**Kick-off memo: buoyancy-driven underwater glider drone**

University and school labs want to survey lakes and shallow coastal water for days at a time, and ocean-class gliders are beyond their budgets. We will build them a small buoyancy-driven glider drone: it sinks and rises by changing its buoyancy, and its wings turn both into forward travel.

Targets:

- Ten gliders a year. Cost matters a great deal; this is a cheap product for its kind.
- Repeated dives to 10 m, in fresh water and in the sea, sealed to IP 68.
- 42 hours on one charge, holding a turn for about a tenth of that time.
- From heaviest to lightest in 30 s or less, at full depth.
- It dives nose down, climbs nose up, and turns both ways. Nothing that moves may be exposed to weed or fishing line.
- At most 1.4 m long with its tether plugged in, 800 mm across the wings, and 15 kg with its stand, so that one person can carry it.
- The change from fresh to sea water is made at the waterside, without opening the hull.
- The crew can check for water inside without opening it, and the glider notices a lost seal by itself and comes up.
- It works with our surface unit: a 7 mm tether with RS-422 data and a 12.6 V, 4 A charging supply. It also dives without the tether.
- Mechanism and electronics can be reached with hand tools.

The maker is a small marine-instrument workshop with lathes, mills, welding, sheet cutting and folding, and 3D printers. It has subcontractors for moulding, casting, coating and circuit boards, and the usual catalogue suppliers of underwater fittings.

---

**What 10 m and 42 hours ask for**

Ten metres of water add 1 bar. I also draw 0.3 bar off the hull, so that a barometer inside can notice a leak. Hull, caps and plungers therefore see 1.3 bar.

Endurance sets the power. Six 18650 cells, three in series to suit the 12.6 V charger, hold 11.1 V x 6.8 Ah = 75 Wh. With 5% in reserve, 42 hours leave 1.7 W on average, so every drive must hold its place with little or no current.

**A clear hull with nothing moving outside**

Fins would need shafts through the hull, each with a moving seal, and would stand in the weed. I shift weight inside instead.

The hull is a cast acrylic tube, 114.3 outside, 101.6 inside and 1,000 long. Aluminium would be as tight but would hide a leak. An 89 mm tube would need 1.65 m for the same 10.3 L, which is over the length limit. Hoop stress is 0.13 MPa x 57.15 / 6.35 = 1.2 MPa, where cast acrylic bears about 70.

Bought O-ring flanges close both ends. Their glands are 2.1 deep for 2.62 cord, which stretching thins to about 2.59, a squeeze of 19%. The tube is picked by gauge to within 0.2 of its bore, which keeps the squeeze between 15 and 23%.

**Three syringes as the buoyancy engine**

A pump and bladder would need a valve to hold the volume. A single piston of the same stroke would need a 48.5 mm cylinder and seal made for it. Three bought 60 mL syringes bring bore, piston and seal: 3 x 616 mm² x 98 mm = 181 mL, or 90 g either side of neutral.

At 10 m the water pushes with 185 N and the vacuum pulls with 55 N. Seal friction adds an estimated 30 N, which makes 270 N. A Tr8x2 screw at about 36% efficiency needs 270 x 0.002 / (2π x 0.36) = 0.24 N m, and the NEMA 17 motor has 0.59. The drive is rated at 300 N and 4 mm/s. The screw's lead angle of 5.2 degrees locks it, so the volume is held without current.

In the water the thrust points aft. It passes from a collar through a ball thrust bearing to the bulkhead, and from there through three 10 mm aluminium rails to the nozzle plate that holds the barrels. The loop closes inside the engine and does not load the hull.

**One carriage for pitch and turn**

The battery alone, 0.3 kg moved 50 mm either way, would shift the glider's centre of gravity by 1.4 mm. I estimate that centre to lie 9 mm below the centre of buoyancy, so the nose would tilt only 9 degrees. The pack therefore lies on a steel bar of 60 x 16 x 195. The carriage then weighs about 1.7 kg and shifts the centre by 7.7 mm, for about 40 degrees.

It slides 100 mm on two rails, driven by a second Tr8x2 motor rated at 150 N. Stood on end, it needs 17 N.

The same carriage swings 60 degrees each way to bank the glider. Bar and pack hang 35.5 and 18.5 mm below the axis, which takes 0.45 N m at full swing. A motor of 0.4 N m cannot do that directly. A planetary stage with 12, 18 and 48 teeth gives 5:1 and a rated 1.0 N m. To hold a bank the motor keeps 34% of its current, about 0.34 x 0.4 x 5 = 0.68 N m. A worm would hold without current, but with the power off this carriage swings back towards level, which I prefer.

**Wings and weight**

The glider must weigh what it displaces, about 11.1 kg, so heavy wings cost nothing. They are 2 mm stainless 316 plates of 125 x 300, 0.6 kg each. A 20 N push on a tip in handling gives 67 MPa, averaged over the chord, where the wing leaves its clamp.

Three printed rings carry two 8 mm steel bars under the keel, and a third row of holes takes a trim bar. This weighs 0.35 g a mm in water: 120 mm suits fresh water. The sea lifts 11.1 L x 25 g = 278 g more, which a bar of 920 mm in its place balances: 800 x 0.35 = 280 g. Rubber cords let rings and wing clamps grip a cast tube whose diameter varies. A steel ring of 0.62 kg in the front flange trims the bow.

**Making ten a year**

No tooling pays at this number. The shaped pieces are filament prints in PLA, and in PETG for six kinds near motors and driver. They are drawn to stand on a flat face, and bearing seats are bored afterwards. The loads run through sawn and tapped 6063 rails. End plates and wings are laser-cut, and small fittings turned. Motors, syringes, bearings, switches, flanges and hull connectors are bought.

**Two sections and a blind joint**

Engine and rear section slide in from opposite ends. A cable between them would have to be joined inside a closed tube, so three 8 mm pins guide a 14-pin contact strip together. The pin board floats 1 mm each way, and a funnelled hood finds the sockets.

The trunk to the engine bows along the tube wall, outside all that rolls. Leads to the rolling frame have loops for the 60 degrees, and a coiled cord on a smooth rod follows the carriage. The three syringes join in a manifold, and one 6 mm hose leads from there to the port in the front plate.

The rear cap carries tether socket, power switch, pressure sensor and vent. An ideal diode keeps the socket dead without the tether, and a cap seals it for free dives.

**Closing and opening**

Each section is finished on the bench with its cap and fairing. Clamps, wings, rings and bars go onto the tube, the sections are pushed in, and the vacuum is drawn and watched. It holds each cap with 0.03 MPa x 8,107 mm² = 243 N. To open the hull, the vent plug is unscrewed, a plastic wedge starts the cap, and two tabs pull it out.

If the tether pulled on the rear cap, a haul-out would hang hull and engine on it. They weigh about 7 kg, or 70 N, a jerk doubles that, and without vacuum the O-rings hold only about 100 N. A 3 mm polyester cord therefore takes the pull. It is hitched to the tether 0.4 m from the plug, runs through a lug on the rear plate and along the hull, and is knotted in front of a lug on the front plate. The pull presses the front cap onto the tube and the tube against the lip of the rear cap, and the tether stays slack at its plug. The rear lug keeps the tail uppermost. For a free dive, or to open the hull, the knot is undone and the cord leaves with the tether.

**Check against the brief**

- 10 m: met on force, 270 N of a rated 300; doubled friction would make it 300, under the 540 N peak. Repeated dives and IP 68 are to be tested.
- 42 hours: to be tested, since the estimate only just reaches it. On dives of 290 s with 150 mL exchanged, the engine takes 1.27 W, pitch 0.19, roll 0.15 and logic 0.08. That is 1.69 W, or 42 hours. A constant turn leaves about 28 hours, and full strokes 36.
- Heaviest to lightest: met, 98 / 4 = 24.5 s of 30.
- Dive, climb and turn: the travels are there; the angles are to be tested.
- Nothing moving outside: met, all three drives work inside the tube.
- Size: met, 1,227 mm of 1,400 with the tether plug and 716 mm of 800 across the wings.
- Mass: met, under 12 kg of 15 with the cradles.
- Fresh and sea water: met by changing the trim bar outside the hull; the 920 mm bar for the sea is to be packed with every glider, but isn't in the model yet.
- View inside: met, the tube is clear. Leak alarm: barometer fitted, to be tested; fully blown, the glider lifts 90 g, so it must react before 90 mL is in.
- Surface unit: socket, RS-422 board and charging line fitted, to be tested. Free dives: met, with the cap on. Hand tools: met, with wedge, keys, spanners and screwdrivers.
- Ten a year: met, without moulds or dies.
- Cost: not costed; parts and hours must be priced before release.

Weak spots:

- Caps are held by vacuum and friction alone. With full syringes and a hull 30 K warmer, about 0.18 bar is left, or 146 N. The glider must not be lifted by its tether. Someone will haul it out that way all the same, perhaps after a leak has used up the vacuum, so a cord leads the tether's pull past the rear cap. Whether its hitch holds on the tether's sheath under a jerk of 240 N, twice the weight of 12 kg, is still to be tested. If it slips, or the cord is left off, hull and engine could drop off the rear cap. A catch between that cap and the tube has to prevent this, and is still to be drawn.
- PLA softens near 55 °C, so a clear hull must not lie in the sun. A sunshade or prints in ASA must settle this.
- Held by its cap alone, the rear section bends each rail socket with an estimated 4.4 N m. It should be carried at both ends, and the stress in the sockets has to be worked out.
- In the sea, aluminium end plates and flanges corrode where stainless screws, bushes and port touch them. A zinc anode in metal contact with plate and flange must be added at each end.
- Steps are counted, without encoders. A miscount could drive the carriage onto its forward stop with up to 350 N, and the printed yokes are still to be tested for that.

design.py (build123d, millimetres) builds the pieces and their assembly, and ends with product, the parts list, where each made piece names the folder of its shop programs. Its other words: bodies: what moves as one, the first standing still; joins: how the copies of a body hold; joints: a tree, each at 0 in the pose drawn; flexible: thin and springy; stops: copies that meet at the end of a range; couples: gears, screws, belts and cables; followers: pushed along until they touch; cables: drawn only; order: each copy with the way it comes from, and how far; show: about six seconds of the product at work; tube: a soft hose that may be pinched shut; planet: wheels on a carrier; yearly: how many are made in a year; spec: the ratings, loads, sizes and flows of such a product; drives: what moves each axis; tolerances: datums, sizes and fits that matter, by piece. Part 1 of 4:

FILE: design.py
"""Open-source underwater glider: a syringe buoyancy engine, and a battery carriage that slides for pitch and swings for roll.

x runs aft from the front end of the hull tube. A piece that lies on the hull axis is drawn with its z aft along the hull,
its x to starboard and its y up; angles about the axis count from starboard, so 90 is the top.
"""

import math

from build123d import *


# Hull and caps
AXIS_Z = 85
TUBE_OD, TUBE_ID, TUBE_LENGTH = 114.3, 101.6, 1000  # 4.5 inch cast acrylic tube, within 0.8 across
BORE_LIMIT = 0.2  # the O-rings seal in the bore as cast, so the tube is picked by gauge within this either way
TUBE_LEAD = (0.7, 2)  # deep and long: both mouths lead the O-rings in
HULL_R = TUBE_OD / 2
LIP, SPIGOT, SPIGOT_D, SPIGOT_LEAD, FLANGE_BORE = 6, 25, TUBE_ID - 0.5, (0.7, 2), 86  # the flange of a 4 inch enclosure
SEAL_CORD, GROOVE_D, GROOVE_W, GROOVES = 2.62, 97.4, 3.6, (3, 9)  # glands for AS568-154 O-rings
FACE_SEAL_ID, FACE_CORD, FACE_GROOVE_W, FACE_GROOVE_DEPTH = 92, 2, 2.8, 1.5
CAP_SCREW_R, CAP_SCREW_ANGLES = 54, range(0, 360, 60)
MOUNT_SCREW_R, MOUNT_SCREW_ANGLES, MOUNT_TAP_DEPTH, MOUNT_DRILL_DEPTH = 47, range(45, 360, 90), 8, 9.5
END_PLATE = 6
TAB_W, TAB_R, TAB_CORNER, TAB_ANGLE = 20, 60, 2, 120  # two tabs on each plate, to pull the cap out by
HAUL_D, HAUL_HOLE, HAUL_R, HAUL_ANGLE, HAUL_LUG = 3, 4.5, 65, 120, (20, 14, 5)  # a cord through a lug on each plate takes the tether's pull to the front cap, clear of clamp and rings
PRY_W, PRY_DEPTH, PRY_FLOOR_R, PRY_CORNER, PRY_ANGLES = 16, 2, 53, 3.5, (30, 210)  # slots in the lip take a plastic wedge, and keep it off the bore
FEED_D, FEED_SEAT_D, FEED_SEAT_DEPTH = 10.2, 14, 1.15  # M10 feed-through on a 10 x 1.5 O-ring
FEED_R, FEED_ANGLES = 24, (90, 210, 330)  # switch, sensor and vent round the tether
TAIL_TURN = 90  # the rear cap has a screw on top, the front cap one at each side
VENT_BORE, VENT_THREAD, VENT_STEM = 4, 6, 7  # its plug is unscrewed to let the air back in
PLUG_D, PLUG_THREAD, PLUG_SCREWED = 19, (14, 1), 10  # of the tether's connector
BLANK_R, BLANK_ANGLE, STRAP_W, STRAP_T, STRAP_BEND = 23, 270, 5, 1.5, 7  # its blanking cap hangs in the shroud on a strap

# Fairings
NOSE_LENGTH, OGIVE_LENGTH, NOSE_TIP_D = 125, 129, 13
FAIRING_WALL, FAIRING_BORE, FAIRING_SEAT, CHANNEL_D = 3, 97, 3, 6.8
LIMITER_D, LIMITER_BORE, LIMITER_FLANGE_D, LIMITER_FLANGE = 4.6, 3.2, 6.2, 0.5  # steel bushes carry the cap screws' clamp past the printed seats
FLOOD_W, FLOOD_LENGTH, FLOOD_R = 15, 36, 42
SHROUD_LENGTH, SHROUD_END_R, SHROUD_ROUND = 37, 49, 11
SHROUD_MOUTH = 72

# Wings
WING_X, WING_CHORD, WING_LENGTH, WING_T, WING_ROOT = 463, 125, 300, 2, 58  # the clamp can be set anywhere along the tube
CLAMP_LENGTH, CLAMP_R, CLAMP_HALF, CLAMP_FLANGE, CLAMP_BLEND = 88, 62, 79, 5, 1.2
CLAMP_PLAY, GRIP_CORD, GRIP_SQUEEZED, GRIP_Z, GRIP_ARC = 0.4, 3, 2.4, 39.5, 168  # the screws clamp the wings, and rubber cords grip the tube
WING_SCREW_Y, WING_SCREW_PITCH = 67, 70
WINDOWS, WINDOW_STEP, WINDOW_LENGTH, WINDOW_W = 5, 28.5, 70, 25

# Ballast and cradles
RING_XS, RING_W, RING_R, RING_EDGE = (90, 383, 942), 8, 61.5, 0.6
EAR_T, EAR_TOP, EAR_FOOT, RING_SCREW_R = 5, 70, 1.5, 66
RING_SLIT = 0.4  # the screw shuts it and then only presses ear on ear; rubber cords grip the tube and set the band's pull, 45 N
BAR_D, BAR_X, BAR_LENGTH, BAR_R, BAR_ANGLES = 8, 50, 920, 67.5, (260, 280)
# At half stroke the glider displaces 11.12 L and weighs 11.1 kg; the engine adds or takes 90 g.
TRIM_ANGLE, TRIM_LENGTH = 270, 120  # the middle holes take a trim bar, cut to suit at 0.35 g a mm under water: this one for fresh water, a third long bar for the sea
BOW_D, BOW_BORE, BOW_T, BOW_SCREWS = 85, 30, 16, [(-38.5, 0), (38.5, 0)]  # a steel ring in the front flange trims the bow against carriage and tail
LUG_R, LUG_ANGLES = 76, (*BAR_ANGLES, TRIM_ANGLE)
CRADLE_XS, CRADLE_T, CRADLE_HALF = (197, 788), 10, 64
FOOT_LENGTH, FOOT_HALF, FOOT_H = 30, 67, 16
CRADLE_WAIST = (54, 42)
BAR_GAP, BAR_GAP_FLOOR, CRADLE_PLAY = 40, 9, 0.5

# Holes
M3, M4, M5 = 3.4, 4.5, 5.5
HEAD_SEAT_D, HEAD_SINK = 6, 3.2  # for an M3 cap head
INSERT_D, INSERT_LENGTH = 4, 4  # M3 heat-set insert
PILOT_29, PILOT_22 = 2.3, 1.8  # for 2.9 and 2.2 tapping screws
LEAD_IN = 0.5
PIN_GRIP, BEARING_GRIP = 0.03, 0.04  # of a dowel pin in a reamed print, and of a bearing in a bored one

# Inner frame: slim plates on square rails; pads on the fixed plates centre them in the bore, and the wires pass over their rims
FRAME_D, PAD_R, PAD_W, PAD_ANGLES = 82, 50, 20, (30, 150, 270)
RAIL, RAIL_PLAY, RAIL_R, TAIL_RAIL_R = 10, 0.2, 30, 41
SOCKET_HALF, SOCKET_DEPTH, SOCKET_SCREW, SHORT_SOCKET, SHORT_SCREW = 8, 18, 9, 12, 6
SOCKET_OUT = SOCKET_HALF - 0.5
SIDE_RAILS, ENGINE_RAILS = (0, 180), (90, 210, 330)
END_TAP, END_DRILL = 11.5, 14  # M4 in the ends of rails and weights
SLIDE_PLAY = 0.5  # of the prints that slide on the rails, with silicone grease
SKIRT_T, SKIRT_ANGLE, SKIRT_MIDDLE, SKIRT_WINDOW, SKIRT_FRAME = 2.5, 28, 18, 9, 3.5  # a windowed wall runs down the rear mount's rim from each socket
TIE_W, TIE_T = 2.5, 0.8
ANCHOR_HALF, ANCHOR_R, ANCHOR_DEPTH = 9, 37.5, 4  # the tongues that the loom is tied to
MOUNT_T = 5
BUTTRESS_R, BUTTRESS_END, BUTTRESS_SEAT = 41, 30, 1.5  # they carry the rear section by its cap, from each socket to the screws above and below it

# Steppers and lead screws: NEMA 17 faces, Tr8x2
NEMA17 = dict(side=42.3, length=40, pitch=31, hole=3, flange=6, pilot=22, pilot_h=2, rotor=26)  # tapped M3
NEMA17_LONG = dict(NEMA17, length=48)
SCREW_D, LEAD, NUT_FLANGE_D, NUT_FLANGE_T, NUT_BODY_D, NUT_BODY = 8, 2, 25.4, 3.8, 10.2, 10
NUT_HOLE_R, NUT_ANGLES = 9.5, ENGINE_RAILS
B608, B6805 = (8, 22, 7), (25, 37, 7)  # bore, outside, width
F8_22M, RACE_T = (8, 22, 7), 2.1  # thrust ball bearing, about 3 kN static

# Buoyancy engine: 3 x 28 bore x 98 stroke = 181 mL
SYRINGE_R, SYRINGE_ANGLES = 20, (30, 150, 270)  # one between each two rails
BARREL_OD, BARREL_ID, BARREL_X, BARREL_LENGTH, BARREL_END = 30, 28, 70, 116, 2
LOCK_OD, LOCK_BORE, LOCK_LENGTH, TIP_LENGTH, TIP_BORE = 10.5, 8, 7.4, 9.5, 2.2  # Luer lock to ISO 80369-7
LUER_GAP, LUER_BODY, LUER_GRIP, LUER_BARB = 4.5, 6.5, 3, 8.5  # a barbed adapter locks on each tip
LUER_D, LUER_LUGS, LUER_SOCKET, LUER_WEDGE = 6.7, (7.8, 3, 1), 7.5, 0.04
LUER_X = BARREL_X - LUER_GAP
LUER_BARB_X = LUER_X - LUER_BODY - LUER_GRIP
STROKE, STROKE_LEFT = 98, 3
SEAL_LENGTH, THUMB_T, NECK_W, NECK_LENGTH, RIB_T = 10, 2, 16, 22, 1.6
SEAL_X = BARREL_X + BARREL_END + STROKE - STROKE_LEFT
POST_RS, POST_W, POST_SLOT, POST_SCREW_R = (35, 49.5), 13, (20, 5), 45
NOZZLE_X, NOZZLE_T, NOZZLE_LUG = 62, 17, 6
HOLDER_X, HOLDER_T, HOLDER_WALL = 180, 10, 3
PLUNGER_PLATE_X, PLUNGER_PLATE_T, PUSHER_RIM = 304, 9, 1
PLUNGER_BACK_X = PLUNGER_PLATE_X + PLUNGER_PLATE_T
FORK_R, SHOE_W = 29, 6  # a fork runs on each rail and keeps the plate from turning; the shoe behind it meets a stop screw
CLIP_T, CLIP_W, CLIP_NOSE, CLIP_RS, CLIP_BITE = 4, 25, 13, (5.5, 18), 0.25  # its stem is short, so that it squeezes the thumb discs
BULKHEAD_X, BULKHEAD_T, BULKHEAD_D, RAIL_POCKET = 362, 12, 72, 8
ENGINE_RAIL_X = NOZZLE_X + BULKHEAD_T
ENGINE_MOTOR_X, ENGINE_SCREW_LENGTH = BULKHEAD_X + BULKHEAD_T, 180
ENGINE_TIE_X = 338
RETAINER_D, RETAINER_T, RETAINER_SCREW_R, RETAINER_ANGLES = 40, 10, 16, (90, 210, 330)
COLLAR_D, COLLAR_T, THRUST_SPACER_D, THRUST_SPACER_BORE, THRUST_SPACER_T = 18, 8, 15.5, 8.1, 4

# Plumbing
PORT_AF, PORT_HEAD, PORT_SHANK, PORT_PLAIN, WATER_BORE = 17, 4, 14, 4, 4  # the port goes in from the dry side, with its hose already clipped on
PORT_KEY, PORT_KEY_PLAY, PORT_KEY_DEPTH, PORT_KEY_PILOT = 5, 0.1, 5, 7  # a hexagon key holds it while its nut is tightened
BARB_D, BARB_RIDGE_D, BARB_LENGTH = 6, 7, 15  # for 6 mm hose
EAR_CLIP_W, EAR_CLIP_GAP = 4, 4.5  # from the root of a barb, which leaves room for jaws 12 wide
MANIFOLD_AF, MANIFOLD_LENGTH, MANIFOLD_BORE_END, MANIFOLD_TAP, MANIFOLD_DRILL = 22, 31, 8, 8, 10.5
BRANCH_Z, BRANCH_TAP, ELBOW, ELBOW_BARB = 5, 5, 7, 7  # an elbow in every other flat points its barb at a syringe
MANIFOLD_X = NOZZLE_X - MANIFOLD_LENGTH
PORT_BARB_X = PORT_HEAD - LIP
MAIN_HOSE_OD, MAIN_HOSE_X, MAIN_HOSE_LENGTH = 12, PORT_BARB_X + 1, MANIFOLD_X - PORT_BARB_X - 2
BRANCH_X = MANIFOLD_X + BRANCH_Z
HOSE_OD, HOSE_ID, HOSE_X = 7, 4, BRANCH_X + ELBOW / 2 + 0.5
HOSE_LENGTH = LUER_BARB_X - 0.5 - HOSE_X

# End switches
SWITCH_BODY, SWITCH_HOLES, SWITCH_HOLE_Z, LEVER_TIP = (12.8, 5.8, 6.5), (-3.25, 3.25), 1.5, 10
SWITCH_PINS, SWITCH_PIN = (-5, 0, 5), 3  # common, open and closed terminal, and their length
BRACKET_LENGTH, BRACKET_FOOT, BRACKET_WALL, BRACKET_SLOT, BRACKET_OUT = 10, 3, 5, 3, 2.5  # two hang on the top rail, one at each end of the stroke
LEVER_PIVOT, LEVER_REACH, LEVER_W, LEVER_T, LEVER_SWING = (-5.3, 5.6), 7.3, 4, 0.3, 13
SWITCH_PRESS = 2.7  # at the stop, which lies 1 past the point where a switch trips
TRIP_LIFT = 1.6  # switches trip within 1.5 either way: the engine's are set by their brackets' slots, the others by turning a trip screw, which is tight in its pilot
TRIP_H = TRIP_LIFT + 2.4
SWITCH_GAP = LEVER_TIP - SWITCH_PRESS - SWITCH_HOLE_Z  # from a switch's screws to what presses it home
BRACKET_XS = (PLUNGER_BACK_X + STROKE_LEFT + SWITCH_GAP, PLUNGER_PLATE_X + STROKE_LEFT - STROKE - SWITCH_GAP)  # syringes full, and empty

# Joint between the two sections
FRONT_JOINT_X, FRONT_JOINT_T, REAR_JOINT_X, REAR_JOINT_T = 434, 8, 464, 9
PIN_D, PIN_LENGTH, PIN_SPOTS = 8, 48, [(-36, 19), (36, 19), (0, -28)]  # uneven, so that they mate one way only
PIN_SEAT, PIN_TAP, PIN_DRILL = 6, 9, 12
PIN_TIP_D, PIN_TAPER, PIN_MOUTH = 2, 7, 1.5  # they find their holes from 6 degrees off, 20 before the cap is home
MAGNET, MAGNET_SEAT, MAGNET_SPOT = (8, 5), 3.5, (0, -18)  # a pair, 1 apart, holds the rear joint plate level with the rolling frame until its pins are in
PCB_T, BOARD_CORNER = 1.6, 3
CONTACT_BOARD, CONTACT_Y, CONTACT_SCREWS = (52, 24), 19, [(-18, -3.5), (18, -3.5)]
CONTACT_PLUGS = {  # along the boards' top edges, to starboard; the two power terminals are 9 high, and pass beside each other
    "full": -16.5, "trunk": -5, "driver": -2.3, "empty": 12, "power in": 12.8, "power out": 20.5,
}
CONTACT_PITCH, CONTACT_ROW_Y, CONTACT_PIN, CONTACT_SOCKET = 2.54, -7, 13.2, 11  # 2 x 7 pins of 1 mm
FLOAT, FLOAT_POST_D, FLOAT_POST = 1, 5, 2  # the pin board floats 1 each way on two posts, under washers
HOOD_WALL, HOOD_PLAY, HOOD_GUIDE, HOOD_FUNNEL = 1.2, 0.1, 1.2, 2.2  # the pins' hood finds the socket strip from 2.3 off, and is on it 1.2 before they meet
TRUNK_D, POWER_D, LOOM_R, LOOM_SPREAD = 4, 1.8, 48.3, 3  # trunk and engine power bow against the tube, clear of all that rolls
LOOM_BOW = [(810, 111), (777, 133), (750, 147), (718, 154), (693, 152), (662, 143), (630, 134), (585, 129), (547, 120), (510, 106)]  # x and angle
LOOM_SIDE, LOOM_UP, OVER_GEAR, TRUNK_SIDE, TRUNK_UP = 2.4, 46.5, 42.8, 2.2, 43.4  # of the leads in their ties
RAMP = (44, 6, 6)  # wide, deep and long: they turn down it to the pin board
FAN_SIDE, FAN_T, FAN_Y, FAN_SCREWS, FAN_LEAD = 25, 10, -8, [(-10, -10), (10, 10)], (-19, -12)
DRIVER_BOARD, DRIVER_POST, DRIVER_SCREWS = (31, 26), 8, [(-13, 10.5), (13, -10.5)]
JOURNAL_COLLAR_D, JOURNAL_COLLAR, JOURNAL_TAP_DEPTH = 12, 6, 9

# Pitch: the battery lies on a steel bar, slung under the two rails of the rolling frame
PITCH_TRAVEL, PITCH_LEFT, PITCH_SCREW_LENGTH = 100, 12, 150
KEEPER_SPOTS, KEEPER_WASHER = [(-14, 0), (14, 0)], (9, 3.2, 0.8)  # washers over the front bearing's outer ring
END_PLATE_X, END_PLATE_T, END_LIP, END_HUB_D = 477, 9, 2, 32
MASS_W, MASS_T, MASS_LENGTH, MASS_TOP, MASS_BEVEL = 60, 16, 195, -28, 9  # its tail passes under the pitch motor
MASS_SCREWS = [(u, MASS_TOP - MASS_T / 2) for u in (-15, 15)]
PACK, PACK_EDGE = (56, 19, 143), 2  # six 18650 cells in a sleeve, three abreast
YOKE_SPAN, CARRIAGE_T, SLEEVE_LENGTH, CHEEK_T, YOKE_LIP = 144, 5, 14, 3.5, 4  # the lip overlaps the end of the pack
YOKE_FOOT, YOKE_FOOT_US, YOKE_SCREW_U, YOKE_SCREW_Z = 10, (22.5, 32), 26, 5.5  # the rear yoke stands on the bar
CLIP_EAR, TRIP_EAR, NUT_HUB_D = 14, 18, 28
CARRIAGE_X = END_PLATE_X + END_PLATE_T + PITCH_TRAVEL - PITCH_LEFT
MASS_X = CARRIAGE_X + CARRIAGE_T
CARRIAGE_REAR_X = MASS_X + YOKE_SPAN
CARRIAGE_BACK_X = CARRIAGE_REAR_X + CARRIAGE_T
PITCH_BULKHEAD_X, PITCH_BULKHEAD_T, PITCH_SEAT = CARRIAGE_BACK_X + PITCH_LEFT, 9, 44
PITCH_MOTOR_X = PITCH_BULKHEAD_X + PITCH_BULKHEAD_T
PITCH_SWITCH_R, PITCH_PAD = 29, 11  # the switch lies on the starboard socket
PITCH_SWITCH = Pos(PITCH_SWITCH_R, PITCH_PAD + SWITCH_BODY[1] / 2, TRIP_H + SWITCH_GAP + SWITCH_HOLE_Z) * Rot(180, 0, 0)
PITCH_TRIP_SPOT = (PITCH_SWITCH_R + LEVER_REACH - 1, PITCH_PAD + SWITCH_BODY[1] / 2)
CORD_SPOT, CORD_ROD_D, CORD_SEAT, CORD_LUG_D = (0, 26), 3, 4, 9  # the battery's coiled cord rides on a smooth rod, clear of the screw
CORD_D, COIL_R, COIL_X, COIL_PITCH, COIL_TURNS = 1.8, 5.5, 727, 19, 5.75  # heat-set, two cores, 290 long between clips that stand 150 to 250 apart
CORD_CLIP_REACH, CORD_CLIP_T = 6.5, 2
CARRIAGE_CLIP = Pos(33, CLIP_EAR, SLEEVE_LENGTH - 4.5) * Rot(-90, 0, 0)
BULKHEAD_CLIP = Pos(14, CORD_SPOT[1] + CORD_LUG_D / 2, PITCH_BULKHEAD_T / 2) * Rot(-90, 0, 0)

# Roll: fixed ring, 1 + 48 / 12 = 5 : 1
ROLL_RANGE = 60
MODULE, PRESSURE_ANGLE, SUN_TEETH, PLANET_TEETH, TOOTH_THINNING = 1.25, 25, 12, 18, 0.2
RING_TEETH = SUN_TEETH + 2 * PLANET_TEETH
ROLL_RATIO = 1 + RING_TEETH / SUN_TEETH
PLANET_R, PLANET_ANGLES = MODULE * (SUN_TEETH + PLANET_TEETH) / 2, (90, 210, 330)
OUTPUT_X, OUTPUT_T, OUTPUT_HUB_D, OUTPUT_ARM = 793, 7, 34, 12
CORD_ROD_X, RAIL_TIE_X = END_PLATE_X + END_PLATE_T - CORD_SEAT + 1, 772
CORD_ROD_LENGTH = PITCH_BULKHEAD_X + CORD_SEAT - CORD_ROD_X
STOP_R, STOP_ANGLE, STOP_SLOT_W = 30, 270, 5
SPACER_D, SPACER_T = 28.5, 4
HUB_SCREW_R, HUB_SCREW_ANGLES, HUB_PILOT_D = 8, (90, 210, 330), 7
GEAR_SCREW_R, GEAR_SCREW_ANGLES = 36.5, range(45, 360, 90)
COVER_X, COVER_T, RING_GEAR_T, RING_GEAR_FLOOR, MOTOR_PLATE_T = 802, 9, 21, 2, 7
RING_GEAR_X = COVER_X + COVER_T
MOTOR_PLATE_X = RING_GEAR_X + RING_GEAR_T
ROLL_MOTOR_X = MOTOR_PLATE_X + MOTOR_PLATE_T
CARRIER_D, CARRIER_T, GEAR_W, GEAR_PLAY = 50, 7, 10, 0.5
GEAR_X = MOTOR_PLATE_X - GEAR_PLAY - GEAR_W
PLANET_PIN_D, PLANET_PIN_LENGTH, SHAFT_D, SHAFT_FLAT, SHAFT_LENGTH = 5, 16, 5, 2, 20
ROLL_SWITCH_R = 29
ROLL_TRIP = Pos(ROLL_SWITCH_R + LEVER_REACH - 1, SOCKET_HALF, OUTPUT_T / 2) * Rot(-90, 0, 0)

# Electronics bay: heights count from the hull axis
REAR_MOUNT_X = TUBE_LENGTH - SPIGOT - MOUNT_T
BAY_X, BOARD, BOARD_Y, BOARD_SCREW = 923, (84, 68), -31, (38, 29)
FRAME_TOP, FRAME_T, POST_D = -9, 4, 7
TETHER_BOARD, TETHER_SCREW = (64, 46), (28, 19)
DECK_T, DECK_EAR_X, DECK_EDGE = 3, 20, 4.5
DECK_SLOT_X, DECK_SLOT_Y, DECK_SLOT = -9, 28, (48, 6)  # for leads, and for a screwdriver over the terminals
TETHER_TERMINALS, DECK_WINDOW = (0, 18), (36, 20)  # the tether is wired through this window
TETHER_D = 7
SOCKETS = {  # on the control board
    "pitch motor": (-22.5, -29.5), "pitch switch": (-12.5, -29.5), "roll switch": (-3.5, -29.5), "roll motor": (6.5, -29.5), "tether data": (20, -29.5),
    "engine power": (-28, 28), "power switch": (-18.5, 28), "battery": (-9, 28), "tether power": (0.5, 28), "charge": (10, 28),
    "engine data": (-35, 0), "pressure": (35, -18), "autopilot": (35, -5), "compass": (35, 6), "satellite": (35, 18),
}
STICKS = [(SOCKETS[f"{axis} motor"][0], -17.6) for axis in ("pitch", "roll")]  # the plug-in drivers
STICK, STICK_ROWS, STICK_SOCKET, STICK_SINK = (20.3, 15.2), (-6.35, 6.35), 5, (9, 5)  # in low sockets, their heat sinks stand 2 under the board frame
HEADER_PITCH, HEADER_PIN, HEADER_GRIP, HEADER_T, HEADER_HOLE = 2.54, 0.64, 0.04, 2.5, 1  # square pins, their sockets' grip, and their holes in the board
COMPASS, COMPASS_R, COMPASS_ANGLE = (15, 13), 27, 270  # on the rear plate, far from motors and cells
ENGINE_LINES = ["ENGINE_END", "GND", "STALL", "DIR", "STEP", "CS", "SCK", "MOSI", "MISO", "+5V"]

ON_FACE = (Align.CENTER, Align.CENTER, Align.MIN)
CENTRE = ((0, 0),)
FLIP = Rot(0, 180, 0)


def polar(r, angles):
    return [(r * math.cos(math.radians(a)), r * math.sin(math.radians(a))) for a in angles]


def corners(u, v):
    return [(-u, -v), (u, -v), (u, v), (-u, v)]


def around(r, angle, z=0):
    """A place at radius r, its x pointing away from the axis."""
    return Rot(0, 0, angle) * Pos(r, 0, z)


def radial(r, angle, z):
    """A place at radius r, its z pointing away from the axis."""
    return around(r, angle, z) * Rot(0, 90, 0)


def holes(d, z, depth, spots=CENTRE, lead=0):
    """Holes from the face at z, along -z if depth is negative, with a lead-in at the mouth."""
    with Locations(*[Pos(u, v, z) * Rot(0 if depth > 0 else 180, 0, 0) for u, v in spots]):
        Cylinder(d / 2, abs(depth), align=ON_FACE, mode=Mode.SUBTRACT)
        if lead:
            Cone(d / 2 + lead, d / 2, lead, align=ON_FACE, mode=Mode.SUBTRACT)


def cross_holes(d, depth, places):
    """Holes that run along the z of each place."""
    with Locations(*places):
        Cylinder(d / 2, depth, align=ON_FACE, mode=Mode.SUBTRACT)


def bosses(d, z, height, spots=CENTRE):
    with Locations(*[(u, v, min(z, z + height)) for u, v in spots]):
        Cylinder(d / 2, abs(height), align=ON_FACE)


def block(u, v, z, mode=Mode.ADD):
    """A box between the limits u, v and z."""
    with Locations((min(u), min(v), min(z))):
        Box(abs(u[1] - u[0]), abs(v[1] - v[0]), abs(z[1] - z[0]), align=Align.MIN, mode=mode)


# Hull, fairings, wings and ballast


def make_hull_tube():
    bore, (deep, long) = TUBE_ID / 2, TUBE_LEAD
    with BuildPart() as tube:
        with BuildSketch(Plane.XZ):
            Polygon((bore + deep, 0), (HULL_R, 0), (HULL_R, TUBE_LENGTH), (bore + deep, TUBE_LENGTH), (bore, TUBE_LENGTH - long), (bore, long), align=None)
        revolve(axis=Axis.Z)
    return tube.part


def make_seal_flange():
    """z = 0 is the shoulder that meets the tube's end."""
    with BuildPart() as flange:
        with BuildSketch(Plane.XZ):
            bore, spigot = FLANGE_BORE / 2, SPIGOT_D / 2
            Polygon((bore, -LIP), (HULL_R, -LIP), (HULL_R, 0), (spigot, 0), (spigot, SPIGOT - SPIGOT_LEAD[1]), (spigot - SPIGOT_LEAD[0], SPIGOT), (bore, SPIGOT), align=None)
            with Locations(*[(GROOVE_D / 2, z) for z in GROOVES]):
                Rectangle(3, GROOVE_W, align=Align.MIN, mode=Mode.SUBTRACT)
            with Locations((FACE_SEAL_ID / 2, -LIP)):
                Rectangle(FACE_GROOVE_W, FACE_GROOVE_DEPTH, align=Align.MIN, mode=Mode.SUBTRACT)
        revolve(axis=Axis.Z)
        holes(3, -LIP, LIP, polar(CAP_SCREW_R, CAP_SCREW_ANGLES))
        holes(3, SPIGOT, -MOUNT_TAP_DEPTH, polar(MOUNT_SCREW_R, MOUNT_SCREW_ANGLES))
        holes(2.5, SPIGOT, -MOUNT_DRILL_DEPTH, polar(MOUNT_SCREW_R, MOUNT_SCREW_ANGLES))
        with BuildSketch():
            with Locations(*[around(PRY_FLOOR_R, a) for a in PRY_ANGLES]):
                RectangleRounded(PRY_W, PRY_W, PRY_CORNER, align=(Align.MIN, Align.CENTER))
        extrude(amount=-PRY_DEPTH, mode=Mode.SUBTRACT)
    return flange.part


FRONT_FEEDS = list(CENTRE)
REAR_FEEDS = [*CENTRE, *polar(FEED_R, [a - TAIL_TURN for a in FEED_ANGLES])]


def end_plate(feeds, haul_angle):
    """z runs aft, and the seats of the O-rings lie in the aft face."""
    with BuildPart() as plate:
        with BuildSketch():
            Circle(HULL_R)
            RectangleRounded(2 * TAB_R, TAB_W, TAB_CORNER, rotation=TAB_ANGLE)
            with Locations(around(HAUL_R + 6, haul_angle)):
                RectangleRounded(*HAUL_LUG, align=(Align.MAX, Align.CENTER))
        extrude(amount=END_PLATE)
        holes(M3, 0, END_PLATE, polar(CAP_SCREW_R, CAP_SCREW_ANGLES))
        holes(FEED_D, 0, END_PLATE, feeds)
        holes(FEED_SEAT_D, END_PLATE, -FEED_SEAT_DEPTH, feeds)
        holes(HAUL_HOLE, END_PLATE, -END_PLATE, polar(HAUL_R, [haul_angle]), lead=1)
    return plate.part


def make_front_plate():
    return end_plate(FRONT_FEEDS, HAUL_ANGLE)


def make_rear_plate():
    return end_plate(REAR_FEEDS, HAUL_ANGLE - TAIL_TURN)


def cap_screw_channels(length):
    """A notch in the seat for each bush, and over it a channel for the screw's head."""
    for z, width in ((0, LIMITER_D + 0.2), (FAIRING_SEAT, CHANNEL_D)):
        with BuildSketch(Plane.XY.offset(z)) as channels:
            with Locations(*[around(CAP_SCREW_R + width / 2, a) for a in CAP_SCREW_ANGLES]):
                SlotCenterToCenter(width, width)
        extrude(channels.sketch, amount=length, mode=Mode.SUBTRACT)


def make_fairing_bush():
    """z = 0 stands on the end plate; its flange keeps the fairing on."""
    with BuildPart() as bush:
        bosses(LIMITER_D, 0, FAIRING_SEAT)
        bosses(LIMITER_FLANGE_D, FAIRING_SEAT, LIMITER_FLANGE)
        holes(LIMITER_BORE, 0, FAIRING_SEAT + LIMITER_FLANGE)
    return bush.part


def make_nose_cone():
    """A flooded tangent ogive with a rounded tip; z = 0 is its base."""
    rho = (HULL_R**2 + OGIVE_LENGTH**2) / (2 * HULL_R)

    def ogive(r, inset=0):
        return r, math.sqrt((rho - inset) ** 2 - (r + rho - HULL_R) ** 2)

    with BuildPart() as nose:
        with BuildSketch(Plane.XZ):
            with BuildLine():
                flank = RadiusArc((HULL_R, 0), ogive(NOSE_TIP_D / 2), -rho)
                TangentArc(flank @ 1, (0, NOSE_LENGTH), tangent=flank % 1)
                Line((0, NOSE_LENGTH), ogive(0, 2 * FAIRING_WALL))
                RadiusArc(ogive(0, 2 * FAIRING_WALL), ogive(FAIRING_BORE / 2, FAIRING_WALL), rho)
                Polyline(ogive(FAIRING_BORE / 2, FAIRING_WALL), (FAIRING_BORE / 2, 0), (HULL_R, 0))
            make_face()
        revolve(axis=Axis.Z)
        cap_screw_channels(NOSE_LENGTH)
        r, z = ogive(FLOOD_R)
        with BuildSketch(*[Plane(radial(r, a, z) * Rot(0, -math.degrees(math.asin(z / rho)), 0)) for a in (90, 270)]):
            Ellipse(FLOOD_LENGTH / 2, FLOOD_W / 2)
        extrude(amount=3 * FAIRING_WALL, both=True, mode=Mode.SUBTRACT)  # square to the wall, without a feather edge
    return nose.part


def make_tail_shroud():
    """Guards the fittings on the rear plate; z = 0 is its base."""
    bore, mouth = FAIRING_BORE / 2, SHROUD_MOUTH / 2
    with BuildPart() as shroud:
        with BuildSketch(Plane.XZ) as section:
            with BuildLine():
                TangentArc((HULL_R, 0), (SHROUD_END_R, SHROUD_LENGTH), tangent=(0, 1))
                throat = SHROUD_LENGTH - FAIRING_WALL
                Polyline((SHROUD_END_R, SHROUD_LENGTH), (mouth, SHROUD_LENGTH), (mouth, throat), (bore, throat - (bore - mouth)), (bore, 0), (HULL_R, 0))
            make_face()
            fillet(section.vertices().group_by(Axis.Y)[-1].sort_by(Axis.X)[-1], SHROUD_ROUND)
        revolve(axis=Axis.Z)
        cap_screw_channels(SHROUD_LENGTH)
    return shroud.part


def grip_grooves(zs):
    """Grooves in a bore round the tube, for the rubber cords."""
    floor, mouth = HULL_R + GRIP_SQUEEZED, 1 + GRIP_SQUEEZED
    with BuildSketch(Plane.XZ) as grooves:
        with Locations(*[(0, z) for z in zs]):
            Polygon((HULL_R, -mouth), (floor, -1), (floor, 1), (HULL_R, mouth), align=None)
    revolve(grooves.sketch, axis=Axis.Z, mode=Mode.SUBTRACT)


def on_circle(sketch, r, above):
    """The corners of a sketch that lie on a circle about its origin, above a height."""
    return [v for v in sketch.vertices() if abs(math.hypot(v.X, v.Y) - r) < 0.01 and v.Y > above]


def make_wing_clamp():
    """One half; z = 0 is its middle."""
    seat, bore = WING_T / 2, HULL_R + CLAMP_PLAY
    with BuildPart() as clamp:
        with BuildSketch() as section:
            Circle(CLAMP_R)
            Rectangle(2 * CLAMP_HALF, seat + CLAMP_FLANGE, align=(Align.CENTER, Align.MIN))
            fillet(on_circle(section, CLAMP_R, seat), CLAMP_BLEND)
            Circle(bore, mode=Mode.SUBTRACT)
            with Locations((0, seat)):
                Rectangle(2 * CLAMP_HALF, 2 * CLAMP_R, align=(Align.CENTER, Align.MAX), mode=Mode.SUBTRACT)
        extrude(amount=CLAMP_LENGTH / 2, both=True)
        grip_grooves((-GRIP_Z, GRIP_Z))
        with BuildSketch(*[Plane(radial(HULL_R - 3, 90 + WINDOW_STEP * (k - WINDOWS // 2), 0)) for k in range(WINDOWS)]):
            with BuildLine():
                for side in (1, -1):
                    ThreePointArc((-WINDOW_LENGTH / 2, 0), (0, side * WINDOW_W / 2), (WINDOW_LENGTH / 2, 0))
            make_face()
        extrude(amount=CLAMP_R - HULL_R + 4, mode=Mode.SUBTRACT)
        cross_holes(M4, seat + CLAMP_FLANGE, [Pos(u, 0, z) * Rot(-90, 0, 0) for u, z in corners(WING_SCREW_Y, WING_SCREW_PITCH / 2)])
    return clamp.part


WING_HOLES = [(side * WING_SCREW_PITCH / 2, WING_SCREW_Y - WING_ROOT) for side in (-1, 1)]
WING_CORNER = 1.5


def make_wing():
    """y = 0 is the root."""
    with BuildPart() as wing:
        with BuildSketch():
            RectangleRounded(WING_CHORD, WING_LENGTH, WING_CORNER, align=(Align.CENTER, Align.MIN))
        extrude(amount=WING_T)
        holes(M4, 0, WING_T, WING_HOLES)
    return wing.part


def make_ballast_ring():
    """A slit band with a lug for the bars; z = 0 is its middle."""
    with BuildPart() as ring:
        with BuildSketch() as outline:
            Circle(RING_R)
            Rectangle(RING_SLIT + 2 * EAR_T, EAR_TOP, align=(Align.CENTER, Align.MIN))
            fillet([*on_circle(outline, RING_R, HULL_R), *outline.vertices().group_by(Axis.Y)[-1]], EAR_FOOT)
            SlotArc(Edge.make_three_point_arc(*polar(BAR_R, sorted(LUG_ANGLES))), 2 * (LUG_R - BAR_R))
            Polygon((0, 0), *polar(BAR_R, (BAR_ANGLES[0] - 8, BAR_ANGLES[-1] + 8)), align=None)
        extrude(amount=RING_W / 2, both=True)
        chamfer(ring.faces().filter_by(Plane.XY).edges(), RING_EDGE)
        holes(2 * (HULL_R + CLAMP_PLAY), -RING_W / 2, RING_W)
        grip_grooves([0])
        block((-RING_SLIT / 2, RING_SLIT / 2), (0, EAR_TOP), (-RING_W / 2, RING_W / 2), Mode.SUBTRACT)
        holes(BAR_D + 0.2, -RING_W / 2, RING_W, polar(BAR_R, LUG_ANGLES), lead=LEAD_IN)
        cross_holes(INSERT_D, LUG_R - BAR_R + 1, [radial(BAR_R, a, 0) for a in LUG_ANGLES])
        cross_holes(M3, RING_SLIT + 2 * EAR_T, [Pos(-RING_SLIT / 2 - EAR_T, RING_SCREW_R) * Rot(0, 90, 0)])
    return ring.part


def rod(d, length, edge):
    with BuildPart() as bar:
        Cylinder(d / 2, length, align=ON_FACE)
        chamfer(bar.edges().filter_by(GeomType.CIRCLE), edge)
    return bar.part


def make_ballast_bar():
    return rod(BAR_D, BAR_LENGTH, LEAD_IN)


def make_trim_bar():
    return rod(BAR_D, TRIM_LENGTH, LEAD_IN)


def make_bow_weight():
    """z = 0 is the face that is screwed to the front mount; the main hose passes through it."""
    with BuildPart() as weight:
        bosses(BOW_D, 0, BOW_T)
        holes(BOW_BORE, 0, BOW_T)
        end_taps(0, 1, BOW_SCREWS)
    return weight.part


def make_cradle():
    """The hull lies on the two edges of the gap; y = 0 is the floor, z = 0 the outer face of the upright."""
    bore = HULL_R + CRADLE_PLAY
    rise = math.sqrt(bore**2 - BAR_GAP**2 / 4) - math.sqrt(HULL_R**2 - BAR_GAP**2 / 4)
    with BuildPart() as cradle:
        with BuildSketch():
            with BuildLine():
                ThreePointArc((CRADLE_HALF, AXIS_Z), CRADLE_WAIST, (FOOT_HALF - FOOT_H / 2, FOOT_H))
                Polyline((FOOT_HALF - FOOT_H / 2, FOOT_H), (0, FOOT_H), (0, AXIS_Z), (CRADLE_HALF, AXIS_Z))
            make_face()
            mirror(about=Plane.YZ)
        extrude(amount=CRADLE_T, dir=(0, 0, 1))
        with BuildSketch() as foot:
            Rectangle(2 * FOOT_HALF, FOOT_H, align=(Align.CENTER, Align.MIN))
            fillet(foot.vertices().group_by(Axis.Y)[-1], FOOT_H / 2)
            fillet(foot.vertices().group_by(Axis.Y)[0], 3)
        extrude(amount=FOOT_LENGTH)
        holes(2 * bore, 0, CRADLE_T, [(0, AXIS_Z + rise)])
        block((-BAR_GAP / 2, BAR_GAP / 2), (BAR_GAP_FLOOR, AXIS_Z), (0, FOOT_LENGTH), Mode.SUBTRACT)
    return cradle.part


# Features that the inner plates share


def socket_outline(angles, r=RAIL_R):
    with BuildSketch() as outline:
        with Locations(*[around(r, a) for a in angles]):
            RectangleRounded(2 * SOCKET_OUT, 2 * SOCKET_HALF, 1.5)
    return outline.sketch


def rail_ways(z, depth, angles, r=RAIL_R, play=RAIL_PLAY):
    """Square holes for the rails from the face at z, along -z if depth is negative, with a lead-in."""
    with Locations(*[around(r, a, z) * Rot(0 if depth > 0 else 180, 0, 0) for a in angles]):
        Box(RAIL + play, RAIL + play, abs(depth), align=ON_FACE, mode=Mode.SUBTRACT)
        add(socket_mouth(play), mode=Mode.SUBTRACT)


def socket_screws(z, angles, r=RAIL_R):
    cross_holes(M3, 2 * SOCKET_HALF, [around(r, a, z) * Pos(0, -SOCKET_HALF) * Rot(-90, 0, 0) for a in angles])


def rail_sockets(z, depth, angles, r=RAIL_R, screw=SOCKET_SCREW):
    """Square sockets that stand on the face at z, each with a screw hole across unless screw is None."""
    way = math.copysign(1, depth)
    extrude(Pos(0, 0, z) * socket_outline(angles, r), amount=abs(depth), dir=(0, 0, way))
    rail_ways(z + depth, -depth, angles, r)
    if screw:
        socket_screws(z + way * screw, angles, r)


def socket_skirts(z, depth, r):
    with BuildSketch(Plane.XY.offset(z)) as walls:
        Circle(r)
        Circle(r - SKIRT_T, mode=Mode.SUBTRACT)
        (u, v), top = polar(r, [-SKIRT_ANGLE])[0], 1 - SOCKET_HALF
        Polygon((-r, top), (-r, v), (-u, v), (0, v / 2), (u, v), (r, v), (r, top), align=None, mode=Mode.INTERSECT)
    extrude(walls.sketch, amount=abs(depth), dir=(0, 0, math.copysign(1, depth)))
    with Locations(*[around(r, a, z + depth / 2) for a in (-SKIRT_MIDDLE, 180 + SKIRT_MIDDLE)]):
        Box(4 * SKIRT_T, SKIRT_WINDOW, abs(depth) - 2 * SKIRT_FRAME, mode=Mode.SUBTRACT)


def socket_mouth(play):
    with BuildPart() as mouth:
        with BuildSketch():
            Rectangle(RAIL + play + 2 * LEAD_IN, RAIL + play + 2 * LEAD_IN)
        extrude(amount=2 * LEAD_IN, taper=45)
    return mouth.part


def padded_outline(d, angles=PAD_ANGLES, width=PAD_W):
    """A disc with pads that slip in the bore."""
    with BuildSketch() as outline:
        with Locations(*[around(0, a) for a in angles]):
            Rectangle(PAD_R + 1, width, align=(Align.MIN, Align.CENTER))
        Circle(PAD_R, mode=Mode.INTERSECT)
        Circle(d / 2)
    return outline.sketch


def cross_bar(hub):
    """The bar that joins the two rolling rails, with a hub."""
    with BuildSketch() as outline:
        RectangleRounded(2 * (RAIL_R + SOCKET_OUT), 2 * SOCKET_HALF, 1.5)
        Circle(hub / 2)
    return outline.sketch


def tie_anchor(z):
    """A groove in the aft face at z leaves a tongue at the top of the rim."""
    with BuildSketch(Plane.XY.offset(z)) as groove:
        with Locations((0, ANCHOR_R - 4)):
            Rectangle(2 * ANCHOR_HALF + 4, FRAME_D, align=(Align.CENTER, Align.MIN))
        with Locations((0, ANCHOR_R)):
            Rectangle(2 * ANCHOR_HALF, FRAME_D, align=(Align.CENTER, Align.MIN), mode=Mode.SUBTRACT)
    extrude(groove.sketch, amount=-ANCHOR_DEPTH, mode=Mode.SUBTRACT)


MOTOR_SPOTS = corners(NEMA17["pitch"] / 2, NEMA17["pitch"] / 2)


def motor_seat(thickness, shaft_hole, sunk=True):
    """The motor lies on the face at z = thickness; its screws' heads may be sunk in the face at z = 0."""
    holes(shaft_hole, 0, thickness)
    holes(NEMA17["pilot"] + 0.3, thickness, -NEMA17["pilot_h"] - 0.4, lead=LEAD_IN)
    holes(M3, 0, thickness, MOTOR_SPOTS)
    if sunk:
        holes(HEAD_SEAT_D, 0, HEAD_SINK, MOTOR_SPOTS)


def end_taps(z, way, spots=CENTRE):
    holes(4, z, way * END_TAP, spots)
    holes(3.3, z, way * END_DRILL, spots)


def rail(length, screws, ends):
    with BuildPart() as bar:
        Box(RAIL, RAIL, length, align=ON_FACE)
        cross_holes(3, RAIL, [Pos(0, -RAIL / 2, z) * Rot(-90, 0, 0) for z in screws])
        for z in ends:
            end_taps(z, -1 if z else 1)
    return bar.part


def rail_between(front, rear, screws, ends=()):
    """Length of a rail between two faces, its tapped holes across, and its tapped ends."""
    return rear - front, [x - front for x in screws], [x - front for x in ends]


MOTOR_RAIL_X = ENGINE_MOTOR_X - RAIL_POCKET
HOLDER_SCREW_X = HOLDER_X + HOLDER_T / 2
ROLL_SCREW_XS = (END_PLATE_X + END_PLATE_T / 2, PITCH_MOTOR_X + SHORT_SCREW, OUTPUT_X - SHORT_SCREW)
TAIL_SCREW_XS = (ROLL_MOTOR_X + SOCKET_SCREW, REAR_MOUNT_X - SOCKET_SCREW)
ENGINE_RAIL = rail_between(ENGINE_RAIL_X, BULKHEAD_X, (HOLDER_SCREW_X, *BRACKET_XS), (ENGINE_RAIL_X, BULKHEAD_X))
MOTOR_RAIL = rail_between(MOTOR_RAIL_X, FRONT_JOINT_X, [FRONT_JOINT_X - SOCKET_SCREW], [MOTOR_RAIL_X])
ROLL_RAIL = rail_between(END_PLATE_X, OUTPUT_X, ROLL_SCREW_XS)
TAIL_RAIL = rail_between(ROLL_MOTOR_X, REAR_MOUNT_X, (*TAIL_SCREW_XS, BAY_X - DECK_EAR_X, BAY_X + DECK_EAR_X))


def make_engine_rail():
    return rail(*ENGINE_RAIL)


def make_motor_rail():
    return rail(*MOTOR_RAIL)


def make_roll_rail():
    return rail(*ROLL_RAIL)


def make_tail_rail():
    return rail(*TAIL_RAIL)


# Buoyancy engine

SYRINGES = polar(SYRINGE_R, SYRINGE_ANGLES)
ENGINE_RAIL_SPOTS, POST_SCREWS, NUT_SCREWS = polar(RAIL_R, ENGINE_RAILS), polar(POST_SCREW_R, ENGINE_RAILS), polar(NUT_HOLE_R, NUT_ANGLES)


def post_outline():
    inner, outer = POST_RS
    with BuildSketch() as outline:
        with Locations(*[around((inner + outer) / 2, a) for a in ENGINE_RAILS]):
            RectangleRounded(outer - inner, POST_W, 2)
    return outline.sketch


def make_front_mount():
    """A ring on the flange, with three posts for the nozzle plate."""
    height = NOZZLE_X - SPIGOT
    with BuildPart() as mount:
        with BuildSketch():
            Circle(PAD_R + 0.4)
            Circle(POST_RS[0] - 0.5, mode=Mode.SUBTRACT)
        extrude(amount=MOUNT_T)
        extrude(post_outline(), amount=height)
        with BuildSketch(*[Plane(radial(POST_RS[0] - 1, a, height / 2 - 1)) for a in ENGINE_RAILS]):
            SlotOverall(*POST_SLOT)
        extrude(amount=PAD_R, mode=Mode.SUBTRACT)
        holes(INSERT_D, height, -7.5, POST_SCREWS)
        holes(M3, 0, MOUNT_T, polar(MOUNT_SCREW_R, MOUNT_SCREW_ANGLES))
        holes(M4, 0, MOUNT_T, BOW_SCREWS)
    return mount.part


def make_nozzle_plate():
    """A round plate that takes the water's push on the barrels, and hands it to the rails."""
    seat, floor = BARREL_X - NOZZLE_X, ENGINE_RAIL_X - NOZZLE_X
    with BuildPart() as plate:
        bosses(FRAME_D, 0, NOZZLE_T)
        extrude(post_outline(), amount=NOZZLE_LUG)
        rail_sockets(floor, NOZZLE_T + SHORT_SOCKET - floor, ENGINE_RAILS, screw=None)
        holes(BARREL_OD + 0.3, NOZZLE_T, seat - NOZZLE_T, SYRINGES, lead=0.3)
        holes(SYRINGE_R, NOZZLE_T, seat - NOZZLE_T)
        holes(LOCK_OD + 1, 0, seat, SYRINGES)
        holes(M4, 0, floor, [*ENGINE_RAIL_SPOTS, *CENTRE])
        holes(M3, 0, NOZZLE_LUG, POST_SCREWS)
    return plate.part

def make_barrel_holder():
    """A thin collar round barrels and rails; its lip caps the open ends of the barrels, and the plungers pass through it."""
    with BuildPart() as holder:
        with BuildSketch():
            Circle(RAIL_R - 1)
            with Locations(*SYRINGES):
                Circle(BARREL_OD / 2 + HOLDER_WALL)
            add(socket_outline(ENGINE_RAILS))
        extrude(amount=HOLDER_T)
        holes(BARREL_OD + 0.3, 0, BARREL_X + BARREL_LENGTH - HOLDER_X, SYRINGES, lead=0.3)
        holes(BARREL_ID + 0.4, 0, HOLDER_T, SYRINGES)
        rail_ways(HOLDER_T, -HOLDER_T, ENGINE_RAILS)
        cross_holes(M3, SOCKET_HALF, [radial(RAIL_R, a, HOLDER_T / 2) for a in ENGINE_RAILS])
    return holder.part


BRACKET_SWITCH_Y = -RAIL / 2 - BRACKET_WALL - SWITCH_BODY[1] / 2


def make_plunger_plate():
    """A lobe behind each thumb disc; a web beside the top fork works both switches."""
    floor, shoe = RAIL_R - (RAIL + SLIDE_PLAY) / 2, BRACKET_XS[0] - 1.5 - STROKE_LEFT - PLUNGER_PLATE_X
    with BuildPart() as plate:
        with BuildSketch():
            with Locations(*SYRINGES):
                Circle(BARREL_ID / 2 + PUSHER_RIM)
            with PolarLocations(0, len(ENGINE_RAILS), ENGINE_RAILS[0]):
                Rectangle(FORK_R, 2 * SOCKET_HALF, align=(Align.MIN, Align.CENTER))
            Rectangle(LEVER_W / 2 + 1 - BRACKET_SWITCH_Y, FORK_R, align=Align.MIN)
        extrude(amount=PLUNGER_PLATE_T)
        with Locations(*[around(floor, a) for a in ENGINE_RAILS]):
            Box(SHOE_W, RAIL, shoe, align=(Align.MAX, Align.CENTER, Align.MIN))
            Box(RAIL, RAIL + SLIDE_PLAY, PLUNGER_PLATE_T, align=(Align.MIN, Align.CENTER, Align.MIN), mode=Mode.SUBTRACT)
        holes(NUT_BODY_D + 0.2, PLUNGER_PLATE_T, -PLUNGER_PLATE_T, lead=0.3)
        holes(M3, 0, PLUNGER_PLATE_T, NUT_SCREWS)
    return plate.part


def make_plunger_clip():
    """A T that slides in between two plungers, keys their ribs, and draws their thumb discs back with the plate; x counts from the hull axis."""
    (inner, outer), stem = CLIP_RS, SYRINGE_R * math.sqrt(3) - BARREL_ID - 0.3
    side = [(inner, CLIP_NOSE / 2), (inner + (CLIP_W - CLIP_NOSE) / 2 * math.tan(math.radians(30)), CLIP_W / 2), (outer, CLIP_W / 2)]
    with BuildPart() as clip:
        with BuildSketch() as head:
            Polygon(*[(u, -v) for u, v in side], *reversed(side), align=None)
            fillet(head.vertices(), 1)
        extrude(amount=CLIP_T)
        block(CLIP_RS, (-stem / 2, stem / 2), (CLIP_T, CLIP_T + THUMB_T - CLIP_BITE))
        holes(M3, 0, CLIP_T + THUMB_T, [(NUT_HOLE_R, 0)])
    return clip.part


def make_engine_bulkhead():
    """Carries the motor, and passes the screw's thrust from the bearing to the rails; their sockets are open toward the motor's screws."""
    with BuildPart() as bulkhead:
        with BuildSketch():
            add(padded_outline(BULKHEAD_D))
            add(socket_outline((*ENGINE_RAILS, *SIDE_RAILS)))
        extrude(amount=BULKHEAD_T)
        rail_sockets(0, -SHORT_SOCKET, ENGINE_RAILS, screw=None)
        holes(2 * RAIL_R - RAIL + 2, 0, -SHORT_SOCKET)
        rail_ways(BULKHEAD_T, -RAIL_POCKET, SIDE_RAILS)
        holes(M4, 0, BULKHEAD_T, ENGINE_RAIL_SPOTS + polar(RAIL_R, SIDE_RAILS))
        motor_seat(BULKHEAD_T, SCREW_D + 2)
        holes(INSERT_D, 0, 7.5, polar(RETAINER_SCREW_R, RETAINER_ANGLES))
    return bulkhead.part


def make_bearing_retainer():
    """Keeps the thrust bearing together on the bulkhead; the motor's bearings centre the screw."""
    with BuildPart() as retainer:
        with BuildSketch():
            Circle(RETAINER_D / 2)
        extrude(amount=RETAINER_T)
        holes(F8_22M[1] + 1.2, RETAINER_T, -F8_22M[2] - 0.25, lead=LEAD_IN)
        holes(F8_22M[1] - 5, 0, RETAINER_T)
        holes(M3, 0, RETAINER_T, polar(RETAINER_SCREW_R, RETAINER_ANGLES))
    return retainer.part


def make_thrust_spacer():
    """Bears on the shaft washer, over the balls."""
    with BuildPart() as spacer:
        bosses(THRUST_SPACER_D, 0, THRUST_SPACER_T)
        holes(THRUST_SPACER_BORE, 0, THRUST_SPACER_T, lead=0.3)
    return spacer.part


def barb(root, way):
    """Radius and z of a hose barb, from its root to its tip."""
    r, ridge = BARB_D / 2, BARB_RIDGE_D / 2
    return [(r, root), (r, root + way * (BARB_LENGTH - 6)), (ridge, root + way * (BARB_LENGTH - 4.5)), (r - 0.5, root + way * BARB_LENGTH)]


def make_water_port():
    """An M10 feed-through with its head and barb inside the hull; z = 0 is the underside of its head."""
    with BuildPart() as port:
        hexagon(PORT_AF, 0, PORT_HEAD)
        with BuildSketch(Plane.XZ):
            Polygon((0, -PORT_SHANK), (4, -PORT_SHANK), (5, 1 - PORT_SHANK), (5, PORT_HEAD), *barb(PORT_HEAD, 1), (0, PORT_HEAD + BARB_LENGTH), align=None)
        revolve(axis=Axis.Z)
        holes(WATER_BORE, -PORT_SHANK, PORT_HEAD + PORT_SHANK + BARB_LENGTH)
        holes(PORT_KEY, -PORT_SHANK, PORT_KEY_PILOT)
        hexagon(PORT_KEY + PORT_KEY_PLAY, -PORT_SHANK, PORT_KEY_DEPTH, Mode.SUBTRACT)
    return port.part


def make_manifold():
    """Joins the three syringes to one hose; z = 0 is the root of its barb."""
    with BuildPart() as manifold:
        with BuildSketch():
            RegularPolygon(MANIFOLD_AF / 2, 6, major_radius=False)
        extrude(amount=MANIFOLD_LENGTH)
        with BuildSketch(Plane.XZ):
            Polygon((0, -BARB_LENGTH), *reversed(barb(0, -1)), (0, 0), align=None)
        revolve(axis=Axis.Z)
        holes(WATER_BORE, -BARB_LENGTH, BARB_LENGTH + MANIFOLD_BORE_END)
        cross_holes(4.2, MANIFOLD_AF, [radial(0, a, BRANCH_Z) for a in SYRINGE_ANGLES])
        cross_holes(5, MANIFOLD_AF, [radial(MANIFOLD_AF / 2 - BRANCH_TAP, a, BRANCH_Z) for a in SYRINGE_ANGLES])
        holes(4, MANIFOLD_LENGTH, -MANIFOLD_TAP)
        holes(3.3, MANIFOLD_LENGTH, -MANIFOLD_DRILL)
    return manifold.part


SWITCH_PILOT, SWITCH_PILOT_DEPTH = 1.6, 6
BRACKET_PILOTS = [BRACKET_OUT + u for u in SWITCH_HOLES]


def make_switch_bracket():
    """An angle on the top rail, about the rail's middle; it takes a switch either way round."""
    side, half = RAIL / 2, BRACKET_LENGTH / 2
    with BuildPart() as bracket:
        block((side, side + BRACKET_FOOT), (-side, side), (-half, half))
        block([BRACKET_OUT + way * SWITCH_BODY[0] / 2 for way in (-1, 1)], (-side - BRACKET_WALL, -side), (-half, half))
        with BuildSketch(Plane.YZ.offset(side)):
            SlotCenterToCenter(BRACKET_SLOT, M3, rotation=90)
        extrude(amount=BRACKET_FOOT, mode=Mode.SUBTRACT)
        cross_holes(SWITCH_PILOT, BRACKET_WALL, [Pos(u, -side) * Rot(90, 0, 0) for u in BRACKET_PILOTS])
    return bracket.part


# Joint between the sections


def shifted(spots, v):
    return [(a, b + v) for a, b in spots]


def contact_seat(thickness):
    """A window for the solder side of a contact board, and the pilots of its screws."""
    block((-11, 11), (CONTACT_Y - 11, CONTACT_Y + 2), (0, thickness), Mode.SUBTRACT)
    block((-23.5, 23.5), (CONTACT_Y + 2, CONTACT_Y + 10), (0, thickness), Mode.SUBTRACT)
    holes(PILOT_29, 0, thickness, shifted(CONTACT_SCREWS, CONTACT_Y))


def make_front_joint_plate():
    with BuildPart() as plate:
        extrude(padded_outline(FRAME_D), amount=FRONT_JOINT_T)
        rail_sockets(0, -SOCKET_DEPTH, SIDE_RAILS)
        bosses(5.5, 0, -DRIVER_POST, shifted(DRIVER_SCREWS, FAN_Y))
        holes(PILOT_22, -DRIVER_POST, DRIVER_POST + 2, shifted(DRIVER_SCREWS, FAN_Y))
        holes(FAN_SIDE - 2.5, 0, FRONT_JOINT_T, [(0, FAN_Y)])
        holes(PILOT_22, 0, FRONT_JOINT_T, shifted(FAN_SCREWS, FAN_Y))
        holes(PIN_D + 0.3, FRONT_JOINT_T, -FRONT_JOINT_T, PIN_SPOTS, lead=PIN_MOUTH)
        contact_seat(FRONT_JOINT_T)
        holes(5, 0, FRONT_JOINT_T, [FAN_LEAD])
    return plate.part


def make_rear_joint_plate():
    """Stands still on its pins while the pitch unit rolls on its journal."""
    posts = shifted(CONTACT_SCREWS, CONTACT_Y)
    with BuildPart() as plate:
        extrude(padded_outline(FRAME_D), amount=REAR_JOINT_T)
        holes(PIN_D + 0.2, 0, PIN_SEAT, PIN_SPOTS, lead=0.3)
        holes(M4, 0, REAR_JOINT_T, PIN_SPOTS)
        holes(B608[0] + 0.2, REAR_JOINT_T, -REAR_JOINT_T, lead=0.3)
        holes(MAGNET[0] + 0.2, REAR_JOINT_T, -MAGNET_SEAT, [MAGNET_SPOT], lead=0.3)
        contact_seat(REAR_JOINT_T)
        bosses(FLOAT_POST_D, 0, -FLOAT_POST, posts)
        holes(3, 0, -FLOAT_POST, posts)
        tie_anchor(REAR_JOINT_T)
        with BuildSketch(Plane.YZ):
            Polygon((FRAME_D / 2 - RAMP[1], 0), (FRAME_D / 2, 0), (FRAME_D / 2, RAMP[2]), align=None)
        extrude(amount=RAMP[0] / 2, both=True, mode=Mode.SUBTRACT)
    return plate.part


def make_alignment_pin():
    """z = 0 is its free end."""
    with BuildPart() as pin:
        with BuildSketch(Plane.XZ):
            r = PIN_D / 2
            Polygon((0, 0), (PIN_TIP_D / 2, 0), (r, PIN_TAPER), (r, PIN_LENGTH - LEAD_IN), (r - LEAD_IN, PIN_LENGTH), (0, PIN_LENGTH), align=None)
        revolve(axis=Axis.Z)
        holes(4, PIN_LENGTH, -PIN_TAP)
        holes(3.3, PIN_LENGTH, -PIN_DRILL)
    return pin.part


JOURNAL_ENDS = (REAR_JOINT_T - 0.2, B608[2] - 0.2)  # short, so that the screws clamp plate and inner ring
JOURNAL_D = B608[0]


def make_roll_journal():
    """z = 0 is the front of its collar."""
    front, rear = JOURNAL_ENDS
    with BuildPart() as journal:
        bosses(JOURNAL_D, -front, front + JOURNAL_COLLAR + rear)
        chamfer(journal.edges().filter_by(GeomType.CIRCLE), LEAD_IN)
        bosses(JOURNAL_COLLAR_D, 0, JOURNAL_COLLAR)
        holes(3.3, -front, front + JOURNAL_COLLAR + rear)
        holes(4, -front, JOURNAL_TAP_DEPTH)
        holes(4, JOURNAL_COLLAR + rear, -JOURNAL_TAP_DEPTH)
    return journal.part


def contact_board(hole):
    with BuildPart() as board:
        with BuildSketch():
            RectangleRounded(*CONTACT_BOARD, BOARD_CORNER)
        extrude(amount=PCB_T)
        holes(hole, 0, PCB_T, CONTACT_SCREWS)
    return board.part


def make_socket_board():
    return contact_board(3.2)


FLOAT_HOLE = FLOAT_POST_D + 2 * FLOAT


def make_pin_board():
    return contact_board(FLOAT_HOLE)


# Pitch unit


def make_roll_end_plate():
    """Closes the rolling frame, and stops the carriage."""
    with BuildPart() as plate:
        with BuildSketch():
            add(cross_bar(END_HUB_D))
            for spot, d in ((CORD_SPOT, CORD_LUG_D), (MAGNET_SPOT, MAGNET[0] + 5)):
                SlotCenterPoint((0, spot[1] / 2), spot, d)
        extrude(amount=END_PLATE_T)
        rail_ways(END_PLATE_T, -END_PLATE_T, SIDE_RAILS)
        socket_screws(END_PLATE_T / 2, SIDE_RAILS)
        holes(B608[1] - BEARING_GRIP, END_PLATE_T, -B608[2], lead=LEAD_IN)
        holes(B608[1] - 5, 0, END_PLATE_T)
        holes(PILOT_29, 0, END_PLATE_T, KEEPER_SPOTS)
        holes(MAGNET[0] + 0.2, 0, MAGNET_SEAT, [MAGNET_SPOT], lead=0.3)
        holes(CORD_ROD_D + 0.2, END_PLATE_T, -CORD_SEAT, [CORD_SPOT], lead=LEAD_IN)
    return plate.part


def mass_section():
    with BuildSketch() as section:
        with Locations((0, MASS_TOP)):
            Rectangle(MASS_W, MASS_T, align=(Align.CENTER, Align.MAX))
        chamfer(section.vertices().group_by(Axis.Y)[0], MASS_BEVEL)
    return section.sketch


YOKE_TAPS = [(u, MASS_TOP, YOKE_SPAN + CARRIAGE_T + YOKE_SCREW_Z) for u in (-YOKE_SCREW_U, YOKE_SCREW_U)]
